Hello,

We build powered joints for light robots and walking aids, and need a frameless brushless torque motor for our next one: a wound stator and a magnet rotor, supplied as two loose rings. The joint brings the housing, hollow shaft, bearings, encoder and brake. We expect to buy 5,000 sets a year. It's a middle-priced product: buyers compare torque for weight first, but they do compare prices.

The stator goes into an aluminium housing bore of 76 mm H7, against a shoulder that is open to 73 mm. The rotor goes on a 38 mm f7 shaft, also against a shoulder. We bond both in place with retaining adhesive. Our bearings hold the shaft's axis within 0.05 mm of the bore's. There is 24 mm of length for the motor, not counting the leads where they leave. The two rings together should weigh no more than 350 g.

We need 0.8 N m continuously, up to 3,000 rpm, and 2.4 N m for 2 seconds when the wearer stumbles or the robot lifts. Our drive runs from 48 V and feeds three sine currents, up to 10 A rms continuously and 30 A for short peaks. People move the joint by hand with the power off, so it must turn smoothly, without steps that they can feel.

The joint works indoors, dry and closed, in rooms up to 30 °C. The housing sheds heat at about 1.7 K/W. Insulation should be thermal class 155 or better, and every stator must pass a 500 V test to its core.

You can assume an ordinary motor maker's shop: machining, presswork, moulding, winding, coating, bonding and electrical test, with the usual suppliers of castings, bar and tube, magnets, wire, cable and plastics.

Regards,
Joint development

## Design

**What the joint asks for**

The housing and shaft leave a ring 19 mm deep, from 38 to 76 mm across, for yoke, coils, air gap, magnets and rotor ring. Three cases size it:

- Continuous: 0.8 N m at 3,000 rpm. This sets copper, iron loss and turns.
- Peak: 2.4 N m for 2 s. This sets the bonds and the short-term heating. I design for 2.7 N m.
- Power off: only the magnets and teeth act, so the slot and pole numbers decide the feel.

The drive's limits both ask for at least 0.08 N m/A (0.8/10 and 2.4/30). At 3,000 rpm the motor's own voltage must stay well below 48 V. I aim between the two, at 0.12 N m/A.

**Choices that fix the layout**

| Question | Chosen | Alternative | Why it loses |
|---|---|---|---|
| Slots and poles | 24 and 28: winding factor 0.933, 168 cogging cycles a turn | 24 and 16 | Factor 0.866, and only 48 cycles, each stronger |
| | | 12 and 14 | 84 cycles. Magnets twice as wide put about 2 T through the 2.3 mm rotor ring |
| Stack length | 13 mm | 16 mm, which fills the 24 mm of room | About 60 g more, so some 370 g |
| Air gap | 0.3 mm | 0.5 mm | About 8% less flux, most of the torque margin |
| Stator steel | One-piece sheets | Separate teeth, wound apart | 24 joints in a thin yoke, and a bore that is harder to keep round at this gap |
| Slot insulation | Fused powder, 0.15 mm | Moulded liners, about 0.5 mm | 0.35 mm less copper depth on each side of a tooth |
| Winding | By hand, in layers | By needle | A needle for 0.5 mm wire is thicker than the lane: the coils stand 0.5 mm apart at the closest |

**Turns, copper and heat**

Each phase has eight coils of 19 turns in series. With an estimated 1.15 T in the gap, the voltage constant is 2 × 152 × 0.933 × 1.15 × 0.0236 × 0.013 = 0.100 V s/rad, or 95 rpm/V. Times √1.5, that is 0.12 N m per rms ampere, so 7.5 A gives 0.9 N m. At 3,000 rpm the motor makes 32 V, which leaves 16 V for resistance and inductance.

I connect the phases in delta. A star would need 11 turns of seven strands for the same speed; delta takes 19 turns of four, which are easier to lay. It also needs only three joints, one at each lead. Delta lets a third harmonic circulate, so the tooth tips are 1.2 mm deep at the root to keep them from saturating.

Four 0.5 mm strands give 0.785 mm². The phase current is 7.5/√3 = 4.33 A, hence 5.5 A/mm². A mean turn is about 38 mm, so a hot phase has about 0.16 Ω and the copper loses 3 × 4.33² × 0.16 = 9 W. Iron and magnets may add 16 W at full speed. At 1.7 K/W, 25 W puts the housing at about 72 °C in a 30 °C room. Bare aluminium that hot burns a hand within about a second, and people move this joint by hand, so before it reaches a user it needs a cover that keeps skin off the metal. That need is missed, and the model doesn't have the cover: it must follow the outside of the joint's housing, which the brief doesn't give. Its shape, its fixing and how warm its own surface gets have to be worked out with the joint's makers. The cover may hold heat in, so the heat run must be made with it on. A 26 A peak heats the copper by about 5 K in 2 s.

**Steel round the slots**

The core is 75.95 mm outside and 47.2 mm in the bore. Its teeth are 2.4 mm wide with 4.3 mm tips, and the slot mouths are 1.9 mm, or 1.6 mm once coated. The yoke is 2.7 mm deep. At 3,000 rpm the field alternates at 14 × 50 = 700 Hz, so I use 0.2 mm sheet: 0.35 mm sheet would have three times the eddy loss. Four outer grooves align the sheets. They lie behind teeth, where there is steel to spare.

The coating stops 1.6 mm short of the outside, at 72.75 mm across, so the housing shoulder meets bare steel.

**A rotor that keeps its magnets**

The ring has 28 flats, 42.6 mm across. Each carries a 4 × 2 × 15 mm magnet, which brings the rotor to 46.6 mm. A flat seat avoids grinding a hollow under each magnet. The crown widens the gap toward the magnet's edges and smooths the voltage. The magnets stand 1 mm past the stack at each end, which should add some 8% of flux.

A sleeve round the magnets would use up the air gap, so glue alone holds them. At 2.7 N m each takes 2.7/(28 × 0.0213) = 4.5 N sideways, and at 4,560 rpm about 4 N outward. The teeth's pull is larger, about 0.5 MPa at 1.15 T. On the 3.5 × 14.5 mm that lies flat inside the magnet's rounded edges, the total stays under 0.8 MPa. The adhesive isn't chosen yet: its strength, hot and after ageing, has to be shown against that load before release.

**Wires that cannot wander**

Each phase is one uncut wire. Its crossings between coils run at the rear, in one of three lanes over the outer part of the heads. A 0.9 mm cord laces them behind every slot and ties each coil's outer end at the front. Each lead has a sleeved joint to two phase ends and two wider stitches. Up to where the leads leave, the wiring stays outside the bore and inside the bare rim.

**How each piece is made at 5,000 a year**

| Piece | Material | Process | What it asks of the shape |
|---|---|---|---|
| Stator core, 1 | Electrical steel NO20 | Stamped, stacked on a mandrel, bonded | One outline throughout; over 300,000 sheets a year pay for the die |
| Core insulation, 1 | Epoxy resin | Charged powder, fused at 200 °C | Rounded slot corners; bore, outside and rim masked |
| Coil, 24 | Copper winding | Wound by hand in place, varnished | Tips that hold the first turn; a mouth wider than a strand |
| Lacing, 24 stitches | Aramid cord, bought | Tied before varnishing | A passage at each slot's outer end |
| Rotor ring, 1 | Stainless steel 420 | Turned from tube, flats milled | Bore and outside turned with a holding stub |
| Magnet, 14 of each polarity | NdFeB N52SH, bought plated, magnetised and marked | Glued in a comb fixture | One section for both polarities |

The leads are bought AWG18 PTFE wire in red, yellow and black, gathered in one braid.

**Order of assembly**

1. Stamp, stack and bond the core; coat it and test for pinholes.
2. Wind the three phases, join the leads and lace everything down.
3. Check resistance and phase order, varnish with the seats masked, cure, and run the 500 V test.
4. Glue the magnets on the ring, north and south in turn. Check the poles and balance.
5. In the joint, bond the stator. Cure it warm, because aluminium grows away from steel by about 0.04 mm across the bore over 50 K. Bond the rotor on its shaft and guide it in along the axis on a plastic sleeve, since the magnets pull hard to one side.

**Check against the brief**

| Target | Verdict |
|---|---|
| 76 H7 housing, 73 mm shoulder | Met: 0.02 to 0.11 mm of play for adhesive; bare seat from 72.75 mm |
| 38 f7 shaft | Met: H7 bore, 0.025 to 0.075 mm of play |
| Shaft axis within 0.05 mm | Met: with 0.093 mm from the two bonds and 0.03 mm from the magnets, 0.17 mm of the 0.3 mm gap is used; the rest covers die, flats and glue |
| 24 mm length | Met: 20.7 mm over heads and lacing |
| 350 g | Met: 310 g calculated |
| 0.8 N m continuous, to 3,000 rpm | To be tested: 0.9 N m calculated; needs a heat run at 1.7 K/W |
| 2.4 N m for 2 s | To be tested: estimated 2.7 N m at 26 A. Missed at a fourth stumble too soon after three: 0.9 N m |
| Drive, 10 A and 30 A | To be tested with the torque: 7.5 A and 26 A calculated |
| Smooth by hand | To be tested: 168 small cycles a turn |
| Moved by hand, safe to hold | Missed while the housing is bare: about 72 °C |
| Class 155, 500 V | Class met by the powder, class 180; wire, varnish and joint sleeves must be bought to class 155 or better. 500 V to be tested on each stator |
| 5,000 a year, middle price | Not costed: the die, the magnets and about 5,000 hours of handwork a year have to be priced before release |

The main trade-off is the full slot: 49% bare copper. It needs close layers, about an hour of handwork for each stator, and a trial winding to prove it. The copper also adds weight. The winding has no temperature sensor, so the drive must cut the peak back after 2 s. Repeated peaks could still overheat it, so the motor's data sheet also sets the joint's drive a heat budget. The drive adds up the squared rms current less 7.5², over time and never below zero. Once the sum reaches 3,720 A²s, it holds the current to 7.5 A. That allows three full peaks close together, 3 × (26² − 7.5²) × 2, because a wearer who stumbles may soon stumble again. Each further peak takes 22 s without current, or about 105 s at 0.8 N m; a fourth stumble before that gets only 0.9 N m. However the peaks follow each other, the copper then stays within about 15 K of its temperature at a steady 7.5 A, or 30 K in one phase at standstill. The heat run must show that this steady temperature is below 120 °C, which keeps the copper under 155 °C. The fourth stumble stays open: 0.9 N m is short of the 2.4 N m asked for, and the wearer could fall. The buyer has to say how closely stumbles and lifts can follow each other; the heat budget, and the copper and cooling behind it, must then be sized for that. Magnets at 100 °C instead of 70 °C would cost about 3% of the torque.

design.py (build123d, millimetres) builds the pieces and their assembly, and ends with product, the parts list, where each made piece names the folder of its shop programs. Its other words: bodies: what moves as one, the first standing still; joins: how the copies of a body hold; joints: a tree, each at 0 in the pose drawn; order: each copy with the way it comes from, and how far; show: about six seconds of the product at work; stands: false if it is held, hung or bolted down; mounted: what a wall, door or bench holds; comes_out: pulls right out; hosted: borne by the machine named in part_of; part_of: the larger machine; in_place: wound, tied or threaded where it sits; yearly: how many are made in a year; spec: the ratings, loads, sizes and flows of such a product; harnesses: wires and cables with their ends, holds and runs, cut to length.

FILE: design.py
"""Frameless inner-rotor torque motor: 24 slots, 28 poles, 48 V, 95 rpm/V, 0.9 N m.

It is sold as two rings, stator and rotor. Housing, shaft and bearings belong to the robot joint that it is built into.
"""
import math
from functools import cache
from build123d import *

# Stator core
HOUSING_BORE = 76  # H7 (ISO 286); the core is bonded in it
GLUE_PLAY = 0.05  # the die holds +-0.03, so 0.02 at least is left
CORE_D = HOUSING_BORE - GLUE_PLAY
CORE_BORE = 47.2
STACK = 13
SHEET = 0.2
SLOTS = 24
SLOT_PITCH = 360 / SLOTS
SLOT_FLOOR_D = 70.6
TOOTH_W, SLOT_CORNER = 2.4, 0.6
TIP_W, TIP_EDGE, TIP_CORNER = 4.3, 0.4, 0.15
TIP_ROOT = 1.2  # deep enough not to saturate, which keeps the third harmonic out of the delta
GROOVES, GROOVE_D, GROOVE_DEPTH = 4, 3, 1.4  # they align the sheets; a 3 mm ISO 2338 pin in one may key the core
FIRST_GROOVE = 3 * SLOT_PITCH  # the grooves lie behind teeth

# Core insulation: charged epoxy powder settles on the masked core and fuses at 200 C; a pinhole test at 1000 V follows
RIM = 1.6  # bare seat for the housing's shoulder
BORE_MASK = 0.05
FACE_COAT = COAT_EDGE = 0.2
WALL_COAT = 0.15

# Coils, laid by hand in five layers: the slots are too full for a needle
WIRE_D = 0.5
TURNS, STRANDS = 19, 4
ROWS, FULLEST_ROW = 21, 18  # wires side by side along the tooth
WIRE_CROWN, PAIR_GROOVE = 0.06, 0.12  # the outer wires lie in even pairs
BUILD_TIP, BUILD_YOKE, BUILD_END = 1.25, 2.8, 1.7
TIP_ROUNDING = {0: 0.7, 1: 0.2}  # the first two rows lie lower
COIL_START = CORE_BORE / 2 + (TIP_EDGE + TIP_ROOT) / 2  # the first row leans on the back of the tip
COIL_END = COIL_START + ROWS * WIRE_D
EYE_W, EYE_L = TOOTH_W + 2 * WALL_COAT, STACK + 2 * FACE_COAT
TURN_CORNER = 0.6

# Lacing: one cord runs round each coil's outer end at the front, and round the wiring behind each slot
CORD_D, CORD_LAY, CORD_TWISTS = 0.9, 0.08, 10
LACING_WAY = [(34.4, 4, -3), (34.4, 4, 0), (34.4, 4, 3), (34.4, 4, 5.5), (34.6, 3.7, 7.1), (35.1, 2.3, 7.6), (35.2, 0, 7.6)]  # slot to mid-head
HITCH_R = 0.9  # of the cord's bends round the wiring

# Rotor
POLES = 28
ROTOR_L = 15
RING_BORE, RING_BORE_BAND = 38, 0.025  # H7, bonded on an f7 hollow shaft (ISO 286)
RING_D, RING_CHAMFER = 42.8, 0.3
MAGNET_W, MAGNET_T, MAGNET_CROWN, MAGNET_EDGE = 4, 2, 5.5, 0.25
AIR_GAP = 0.3
RING_FLATS = CORE_BORE - 2 * (AIR_GAP + MAGNET_T)  # across the flats that seat the magnets

# Ratings at the shaft: 19 turns in delta and N52SH magnets at 70 C give 0.12 N m an ampere in the leads. They hold in an aluminium
# housing that sheds 25 W at 2 K/W or better, on a drive that cuts the peak of 26 A back after 2 s; the winding may reach 155 C
VOLTS, RPM_PER_VOLT, WATTS, AMPS, TORQUE, PEAK_TORQUE = 48, 95, 350, 7.5, 0.9, 2.7
PHASE_AMPS = round(AMPS / math.sqrt(3), 2)

# Delta winding: each phase is one uncut wire from the first lead of its name to the second, wound clockwise on these teeth in turn,
# and anticlockwise at a minus. Its finish lies on the tooth beside the next phase's start
PHASES = {"UV": (-2, -7, 8, 13, -14, -19, 20, 1),
          "VW": (24, -23, -18, 17, 12, -11, -6, 5),
          "WU": (4, 9, -10, -15, 16, 21, -22, -3)}

# Bridges: the winding wire runs on from coil to coil at the outer end of the rear heads, a lane for each phase
BRIDGE_D = 1.3
OUTER_LANE, LANE_PITCH = 33, 1.4
LANES = {phase: OUTER_LANE - n * LANE_PITCH for n, phase in enumerate(("UV", "WU", "VW"))}
DIP = 0.6  # each stitch draws them down between two heads
SHOULDER = 0.15  # where a wire leaves its coil, in slot pitches from the head's middle
SLACK = 0.06  # in a wire that rises over a head

# Leads: each is soldered to two phase ends in a sleeve, and held by two stitches on the low inner part of the heads
LEAD_D, LEAD_LANES, TAIL_RISE = 1.7, (26.4, 28.4), 0.3
LEADS = {  # colour, tooth under the joint, lane, free length on to the braid, and the teeth and heights that it is led over
    "U": ("red", 1, LEAD_LANES[1], 37, [(22.5, 4), (21.3, 7)]),
    "V": ("yellow", 23, LEAD_LANES[0], 25, []),
    "W": ("black", 3, LEAD_LANES[0], 50, [(24.5, 4), (23.3, 7), (22, 10)])}
BRAID_START, BRAID_L, LEAD_TIPS = (-30, 22, 10), 50, (-67, 55, 4)  # the three leads leave in one braid
LEAD_WAY, TIP_PITCH = Vector(-4, 3, 0), 2.5

AXIS_Z = CORE_D / 2
FIRST_TOOTH = -63.5
STATOR = Location((0, 0, AXIS_Z), (90, 0, FIRST_TOOTH))
ROTOR = STATOR
ROTOR_OUT = 80  # pulled this far along the axis, it is clear of the stator and its leads


def corners(sketch, r):
    return [v for v in sketch.vertices() if abs(math.hypot(v.X, v.Y) - r) < 0.01]


def lamination():
    """One sheet without its grooves: yoke, teeth and tips."""
    bore, floor = CORE_BORE / 2, SLOT_FLOOR_D / 2
    flank = [(bore - 1, TIP_W / 2), (bore + TIP_EDGE, TIP_W / 2), (bore + TIP_ROOT, TOOTH_W / 2), (floor + 1, TOOTH_W / 2)]
    with BuildSketch() as sheet:
        Circle(CORE_D / 2)
        Circle(floor, mode=Mode.SUBTRACT)
        with PolarLocations(0, SLOTS):
            Polygon(*[(x, -y) for x, y in flank], *flank[::-1], align=None)
        Circle(bore, mode=Mode.SUBTRACT)
        fillet(corners(sheet, floor), SLOT_CORNER)
    return sheet.sketch


def make_stator_core():
    with BuildPart() as core:
        with BuildSketch() as sheet:
            add(lamination())
            fillet(corners(sheet, CORE_BORE / 2), TIP_CORNER)
            with PolarLocations(CORE_D / 2 - GROOVE_DEPTH + GROOVE_D / 2, GROOVES, FIRST_GROOVE):
                Circle(GROOVE_D / 2, mode=Mode.SUBTRACT)
        extrude(amount=STACK / 2, both=True)
    return core.part


@cache
def coated_core():
    """The room that core and insulation take together, out to the bare rim."""
    with BuildPart() as coated:
        with BuildSketch():
            add(lamination())
            offset(amount=WALL_COAT, kind=Kind.INTERSECTION)
            Circle(CORE_D / 2 - RIM, mode=Mode.INTERSECT)
            Circle(CORE_BORE / 2 + BORE_MASK, mode=Mode.SUBTRACT)
        extrude(amount=EYE_L / 2, both=True)
        fillet(coated.edges().filter_by(Plane.XY), COAT_EDGE)
    return coated.part


def make_core_insulation():
    """Covers the slot walls and both end faces; bore, outside and rim stay bare."""
    with BuildPart() as skin:
        add(coated_core())
        add(make_stator_core(), mode=Mode.SUBTRACT)
    return skin.part


def build(row):
    """Depth of copper at that row of wire, counted from the tooth's tip: it grows, then rounds off."""
    if row <= FULLEST_ROW:
        return BUILD_TIP + (BUILD_YOKE - BUILD_TIP) * row / FULLEST_ROW - TIP_ROUNDING.get(row, 0)
    return BUILD_YOKE - (BUILD_YOKE - BUILD_END) * ((row - FULLEST_ROW) / (ROWS - FULLEST_ROW)) ** 2


def make_coil():
    """Wound about x, as it sits on the first tooth."""
    valleys = [(COIL_START + row * WIRE_D, EYE_W / 2 + build(row) - PAIR_GROOVE * (row % 2 == 0)) for row in range(ROWS + 1)]
    with BuildPart() as coil:
        with BuildSketch(mode=Mode.PRIVATE) as turn:
            RectangleRounded(EYE_W, EYE_L, TURN_CORNER)
        with BuildSketch():
            with BuildLine():
                for a, b in zip(valleys, valleys[1:]):
                    SagittaArc(a, b, WIRE_CROWN)
                Polyline(valleys[-1], (COIL_END, EYE_W / 2 - TURN_CORNER / 2), (COIL_START, EYE_W / 2 - TURN_CORNER / 2), valleys[0])
            make_face()
        sweep(path=Plane.YZ * turn.wire())
        add(coated_core(), mode=Mode.SUBTRACT)
    return coil.part


def head(r):
    """Height of a coil's head over the middle of the stack, at radius r."""
    return EYE_L / 2 + build((r - COIL_START) / WIRE_D)


def twisted_bight():
    """The cord's middle line: forward through a slot, round the first coil's outer end, and back through the next slot."""
    way = Edge.make_spline([(x, -y, z) for x, y, z in LACING_WAY] + LACING_WAY[-2::-1], tangents=[(0, 0, 1), (0, 0, -1)])
    lay = []
    for n in range(8 * CORD_TWISTS + 1):
        t = n / (8 * CORD_TWISTS)
        across = Plane(way @ t, x_dir=(way % t).cross(Vector(1, 0, 0)), z_dir=way % t)
        lay.append((across * Rot(Z=360 * CORD_TWISTS * t) * Pos(CORD_LAY)).position)
    return lay


def hitch(lanes):
    """The cord's corners behind that next slot: inward under the wires, round the innermost, and back over them all."""
    def past(lane, outward, up, aside=0):
        r, d, dip = lane
        reach = (d + CORD_D) / 2
        return Vector(r + outward * reach, aside, -(head(r) + d / 2 - dip + up * reach)).rotate(Axis.Z, SLOT_PITCH / 2)

    inner, second, outer = lanes[0], lanes[1], lanes[-1]
    under = [past(outer, 1.3, -1, -CORD_D / 2), past(second, 0, -1), past(inner, -1, -1)]
    return under + [past(inner, -1, 1), past(second, 0, 1), past(outer, 1, 1, CORD_D / 2)]


def make_lacing(*more_lanes):
    """One stitch; it ends in the slot where the next one begins."""
    lanes = sorted([(r, BRIDGE_D, DIP) for r in LANES.values()] + [*more_lanes])
    front = Edge.make_spline(twisted_bight())
    following = front.rotate(Axis.Z, SLOT_PITCH)
    with BuildPart() as cord:
        with BuildLine() as way:
            add(front)
            FilletPolyline(front @ 1, front @ 1 + front % 1, *hitch(lanes), following @ 0 - following % 0, following @ 0, radius=HITCH_R)  # without its twist
        with BuildSketch(Plane(front @ 0, z_dir=front % 0)):
            Circle(CORD_D / 2)
        sweep(path=way.wire())
    return cord.part


def make_lead_lacing():
    return make_lacing(*[(r, LEAD_D, 0) for r in LEAD_LANES])


def make_rotor_ring():
    with BuildPart() as ring:
        with BuildSketch():
            Circle(RING_D / 2)
            RegularPolygon(RING_FLATS / 2, POLES, major_radius=False, rotation=180 / POLES, mode=Mode.INTERSECT)
        extrude(amount=ROTOR_L / 2, both=True)
        Hole(RING_BORE / 2)
        chamfer(ring.edges().filter_by(GeomType.CIRCLE).group_by(SortBy.RADIUS)[0], RING_CHAMFER)
    return ring.part


def make_magnet():
    """A crowned bar with its flat seat on x = 0, magnetised along x."""
    with BuildPart() as magnet:
        with BuildSketch():
            with Locations((MAGNET_T - MAGNET_CROWN, 0)):
                Circle(MAGNET_CROWN)
            Rectangle(2 * MAGNET_T, MAGNET_W, align=(Align.MIN, Align.CENTER), mode=Mode.INTERSECT)
        extrude(amount=ROTOR_L / 2, both=True)
        fillet(magnet.edges(), MAGNET_EDGE)
    return magnet.part


def counted(tooth):
    """That tooth's number, counted round the ring from 1."""
    return (tooth - 1) % SLOTS + 1


def on_head(tooth, r, lift):
    """The place at radius r over the rear head of that tooth's coil, and the way on to the next tooth."""
    a = math.radians(FIRST_TOOTH + (tooth - 1) * SLOT_PITCH)
    return Vector(r * math.cos(a), head(r) + lift, AXIS_Z + r * math.sin(a)), Vector(-math.sin(a), 0, math.cos(a))


def coil_end(tooth, side, r, rise=0):
    """Where a wire leaves a coil's top layer: toward the next tooth (side 1) or the one before (side -1)."""
    at, onward = on_head(tooth + side * SHOULDER, r, BRIDGE_D / 2 - DIP)
    return {"on": f"Coil-{tooth}", "by": "lead", "at": at, "out": onward * side + Vector(0, rise, 0)}


def laced(tooth, r, lift):
    """A wire under the stitch that lies between that tooth and the next."""
    at, onward = on_head(tooth + 0.5, r, lift)
    return {"by": STITCHES[counted(tooth)], "at": at, "along": onward}


def splice(tooth, r):
    """A soldered lap joint, 5 long, in a shrink sleeve over that tooth's head."""
    at, onward = on_head(tooth, r, LEAD_D / 2)
    return {"by": "splice", "at": at, "along": onward}


def run(places, *stops):
    """Through those ends and stitches in turn, drawn taut; the short way from an end to its first stitch has no slack."""
    way = [stops[0]]
    for a, b in zip(stops, stops[1:]):
        span = (places[b]["at"] - places[a]["at"]).length
        stitches = sum(stop.startswith("stitch") for stop in (a, b))
        way += [span - stitches * CORD_D / 2 + SLACK * (stitches != 1), b]
    return way


def strands(net, a, b):
    """The winding wire between two ends."""
    return {"kind": "1x0.75 brown enamelled strands", "d": BRIDGE_D, "from": a, "to": b, "cores": [[net, "1", "1", "brown", PHASE_AMPS]]}


def phase_wiring(phase):
    """The uncut wire from coil to coil: links within a pair, and bridges under five stitches between pairs."""
    teeth, r = [abs(tooth) for tooth in PHASES[phase]], LANES[phase]
    ends, holds, runs, cables = {}, {}, [], []
    for n, pair in enumerate(zip(teeth, teeth[1:]), 1):
        a, b = pair if counted(pair[1] - pair[0]) < SLOTS / 2 else pair[::-1]
        ends |= {f"after{a}": coil_end(a, 1, r), f"before{b}": coil_end(b, -1, r)}
        stitches = {f"stitch{counted(a + k)}": laced(a + k, r, BRIDGE_D / 2 - DIP) for k in range(counted(b - a)) if counted(b - a) > 1}
        holds |= stitches
        runs.append(run(ends | holds, f"after{a}", *stitches, f"before{b}"))
        cables.append(strands(f"{phase}{n}", f"after{a}", f"before{b}"))
    return {"name": f"Phase {phase}", "after": f"Coil-{SLOTS}", "ends": ends, "holds": holds, "runs": runs, "cables": cables}


def lead_wiring():
    """Each lead is spliced to the finish of one phase and the start of the next, and laced down before it leaves."""
    ends = {"drive": {"by": "open", "at": LEAD_TIPS, "out": -LEAD_WAY, "pitch": TIP_PITCH}}
    holds = {"gather": {"at": BRAID_START, "along": LEAD_WAY}}
    runs, wires, cables = [{"via": ["gather", BRAID_L, "drive"], "cover": "braid"}], [], []
    for pin, (lead, (colour, tooth, r, length, way)) in enumerate(LEADS.items(), 1):
        joint = f"joint{lead}"
        tails = {f"tail{counted(tooth + k)}": coil_end(counted(tooth + k), -1, r + side * BRIDGE_D / 2, TAIL_RISE) for k, side in ((1, -1), (2, 1))}
        stitches = {f"stitch{counted(tooth - k)}": laced(tooth - k, r, LEAD_D / 2) for k in (1, 2)}
        rising = [on_head(over, r, lift)[0] for over, lift in way]
        ends |= {joint: splice(tooth, r), **tails}
        holds |= stitches
        runs += [*[run(ends, tail, joint) for tail in tails], [*run(ends | holds, joint, *stitches), length, *rising, "gather"]]
        cables += [strands(lead, tail, joint) for tail in tails]
        wires.append([lead, f"{joint}.1", f"drive.{pin}", f"AWG18 PTFE {colour}", AMPS])
    return {"name": "Leads", "after": f"Coil-{SLOTS}", "ends": ends, "holds": holds, "runs": runs, "wires": wires, "cables": cables}


LEAD_STITCHES = sorted(counted(tooth - k) for _, tooth, *_ in LEADS.values() for k in (1, 2))
PLAIN_STITCHES = [tooth for tooth in range(1, SLOTS + 1) if tooth not in LEAD_STITCHES]
STITCHES = {tooth: f"{name}-{n}" for name, teeth in (("Lacing", PLAIN_STITCHES), ("Lead lacing", LEAD_STITCHES)) for n, tooth in enumerate(teeth, 1)}

if __name__ == "__main__":
    coil, lacing, lead_lacing, magnet = make_coil(), make_lacing(), make_lead_lacing(), make_magnet()
    teeth = [STATOR * place for place in PolarLocations(0, SLOTS)]
    seats = [ROTOR * place for place in PolarLocations(RING_FLATS / 2, POLES)]
    assembly = Compound(children=[
        STATOR * make_stator_core(),  # Stator core-1
        STATOR * make_core_insulation(),  # Core insulation-1
        *[place * coil for place in teeth],  # Coil
        *[teeth[n - 1] * lacing for n in PLAIN_STITCHES],  # Lacing
        *[teeth[n - 1] * lead_lacing for n in LEAD_STITCHES],  # Lead lacing
        ROTOR * make_rotor_ring(),  # Rotor ring-1
        *[place * magnet for place in seats[0::2]],  # North magnet
        *[place * magnet for place in seats[1::2]],  # South magnet
    ])

COILS = [f"Coil-{n + 1}" for n in range(SLOTS)]
MAGNETS = [f"{pole} magnet-{n + 1}" for pole in ("North", "South") for n in range(POLES // 2)]
CORD = {"bought": "aramid lacing cord 0.9 mm, twisted", "material": "aramid cord", "finish": "#f0e2a8 plastic", "grams": 0.04}
BAR = f"NdFeB magnet N52SH {ROTOR_L} x {MAGNET_W} x {MAGNET_T}, crowned, nickel plated, magnetised and marked"  # good to 150 C
product = {
    "name": "Frameless torque motor 76 x 13",
    "yearly": 5000,
    "pieces": {
        "Stator core": {"folder": "stator_core", "material": "electrical steel NO20", "finish": "#8d8378 steel"},
        "Core insulation": {"bought": "epoxy resin powder for slot insulation, class 180, green", "material": "epoxy resin", "finish": "#74a060 plastic", "grams": 3},
        "Coil": {"folder": "coil", "material": "copper winding", "finish": "#c0582e copper"},
        "Lacing": CORD,  # one cord, pulled tight and knotted; each stitch is a copy
        "Lead lacing": CORD,  # its six wider stitches, which take in the leads
        "Rotor ring": {"folder": "rotor_ring", "material": "stainless steel 420", "finish": "stainless steel"},
        "North magnet": {"bought": f"{BAR}, north on the crown", "material": "magnet NdFeB", "finish": "nickel", "grams": 0.8},
        "South magnet": {"bought": f"{BAR}, south on the crown", "material": "magnet NdFeB", "finish": "nickel", "grams": 0.8},
    },
    "part_of": "robot joint",
    "stands": False,
    "mounted": ["Stator core-1"],
    "bodies": {"stator": ["Stator core-1"], "rotor": ["Rotor ring-1", *MAGNETS]},
    "joins": [["Core insulation-1", "Stator core-1", "glue"],  # the fused epoxy bonds to the steel
              *[[coil, "Core insulation-1", "glue"] for coil in COILS],  # wound tight, and varnished after lacing
              *[[stitch, f"Coil-{tooth}", "tie"] for tooth, stitch in STITCHES.items()],
              *[[magnet, "Rotor ring-1", "glue"] for magnet in MAGNETS]],  # a comb spaces them until cured; a pole tester checks the rotor
    "joints": [{"name": "rotor", "type": "turn-slide", "on": "stator", "moves": "rotor", "at": [0, 0, AXIS_Z], "axis": [0, -1, 0],
                "range": [-ROTOR_OUT, ROTOR_OUT], "hosted": True, "comes_out": True}],  # it slides only for fitting; at work its shaft fixes it
    "harnesses": [*map(phase_wiring, PHASES), lead_wiring()],
    "order": [{"put": ["Stator core-1"]},
              {"put": ["Core insulation-1"], "in_place": "poured"},  # sprayed on as powder, it melts and sets on the core, with no mould
              {"put": COILS, "in_place": "wound"},
              *[{"put": [STITCHES[tooth]], "in_place": "tied"} for tooth in sorted(STITCHES)],
              {"group": "rotor", "steps": [{"put": ["Rotor ring-1"]}, {"put": MAGNETS, "from": [0, -1, 0], "travel": ROTOR_L + 5}]},
              {"put": ["@rotor"], "from": [0, -1, 0], "travel": ROTOR_L + STACK}],
    "show": [{"move": {"rotor.turn": 720}, "seconds": 4, "steady": True},
             {"move": {"rotor.slide": ROTOR_OUT}, "seconds": 2}],
    "spec": {"volts": VOLTS, "watts": WATTS, "grams": 310, "size": [CORE_D, None, CORE_D],
             "mates": [["Stator core-1", f"housing bore {HOUSING_BORE} H7"], ["Rotor ring-1", f"hollow shaft {RING_BORE} f7"]],
             "loads": [{"joint": "rotor.turn", "newton_metres": PEAK_TORQUE}],
             "work": [{"drive": "rotor.turn", "by": "motor", "out": "rotor.turn", "travel": 360, "newtons": 1000 * TORQUE, "rated": 1000 * PEAK_TORQUE}]},  # the field across the air gap drives the rotor
}
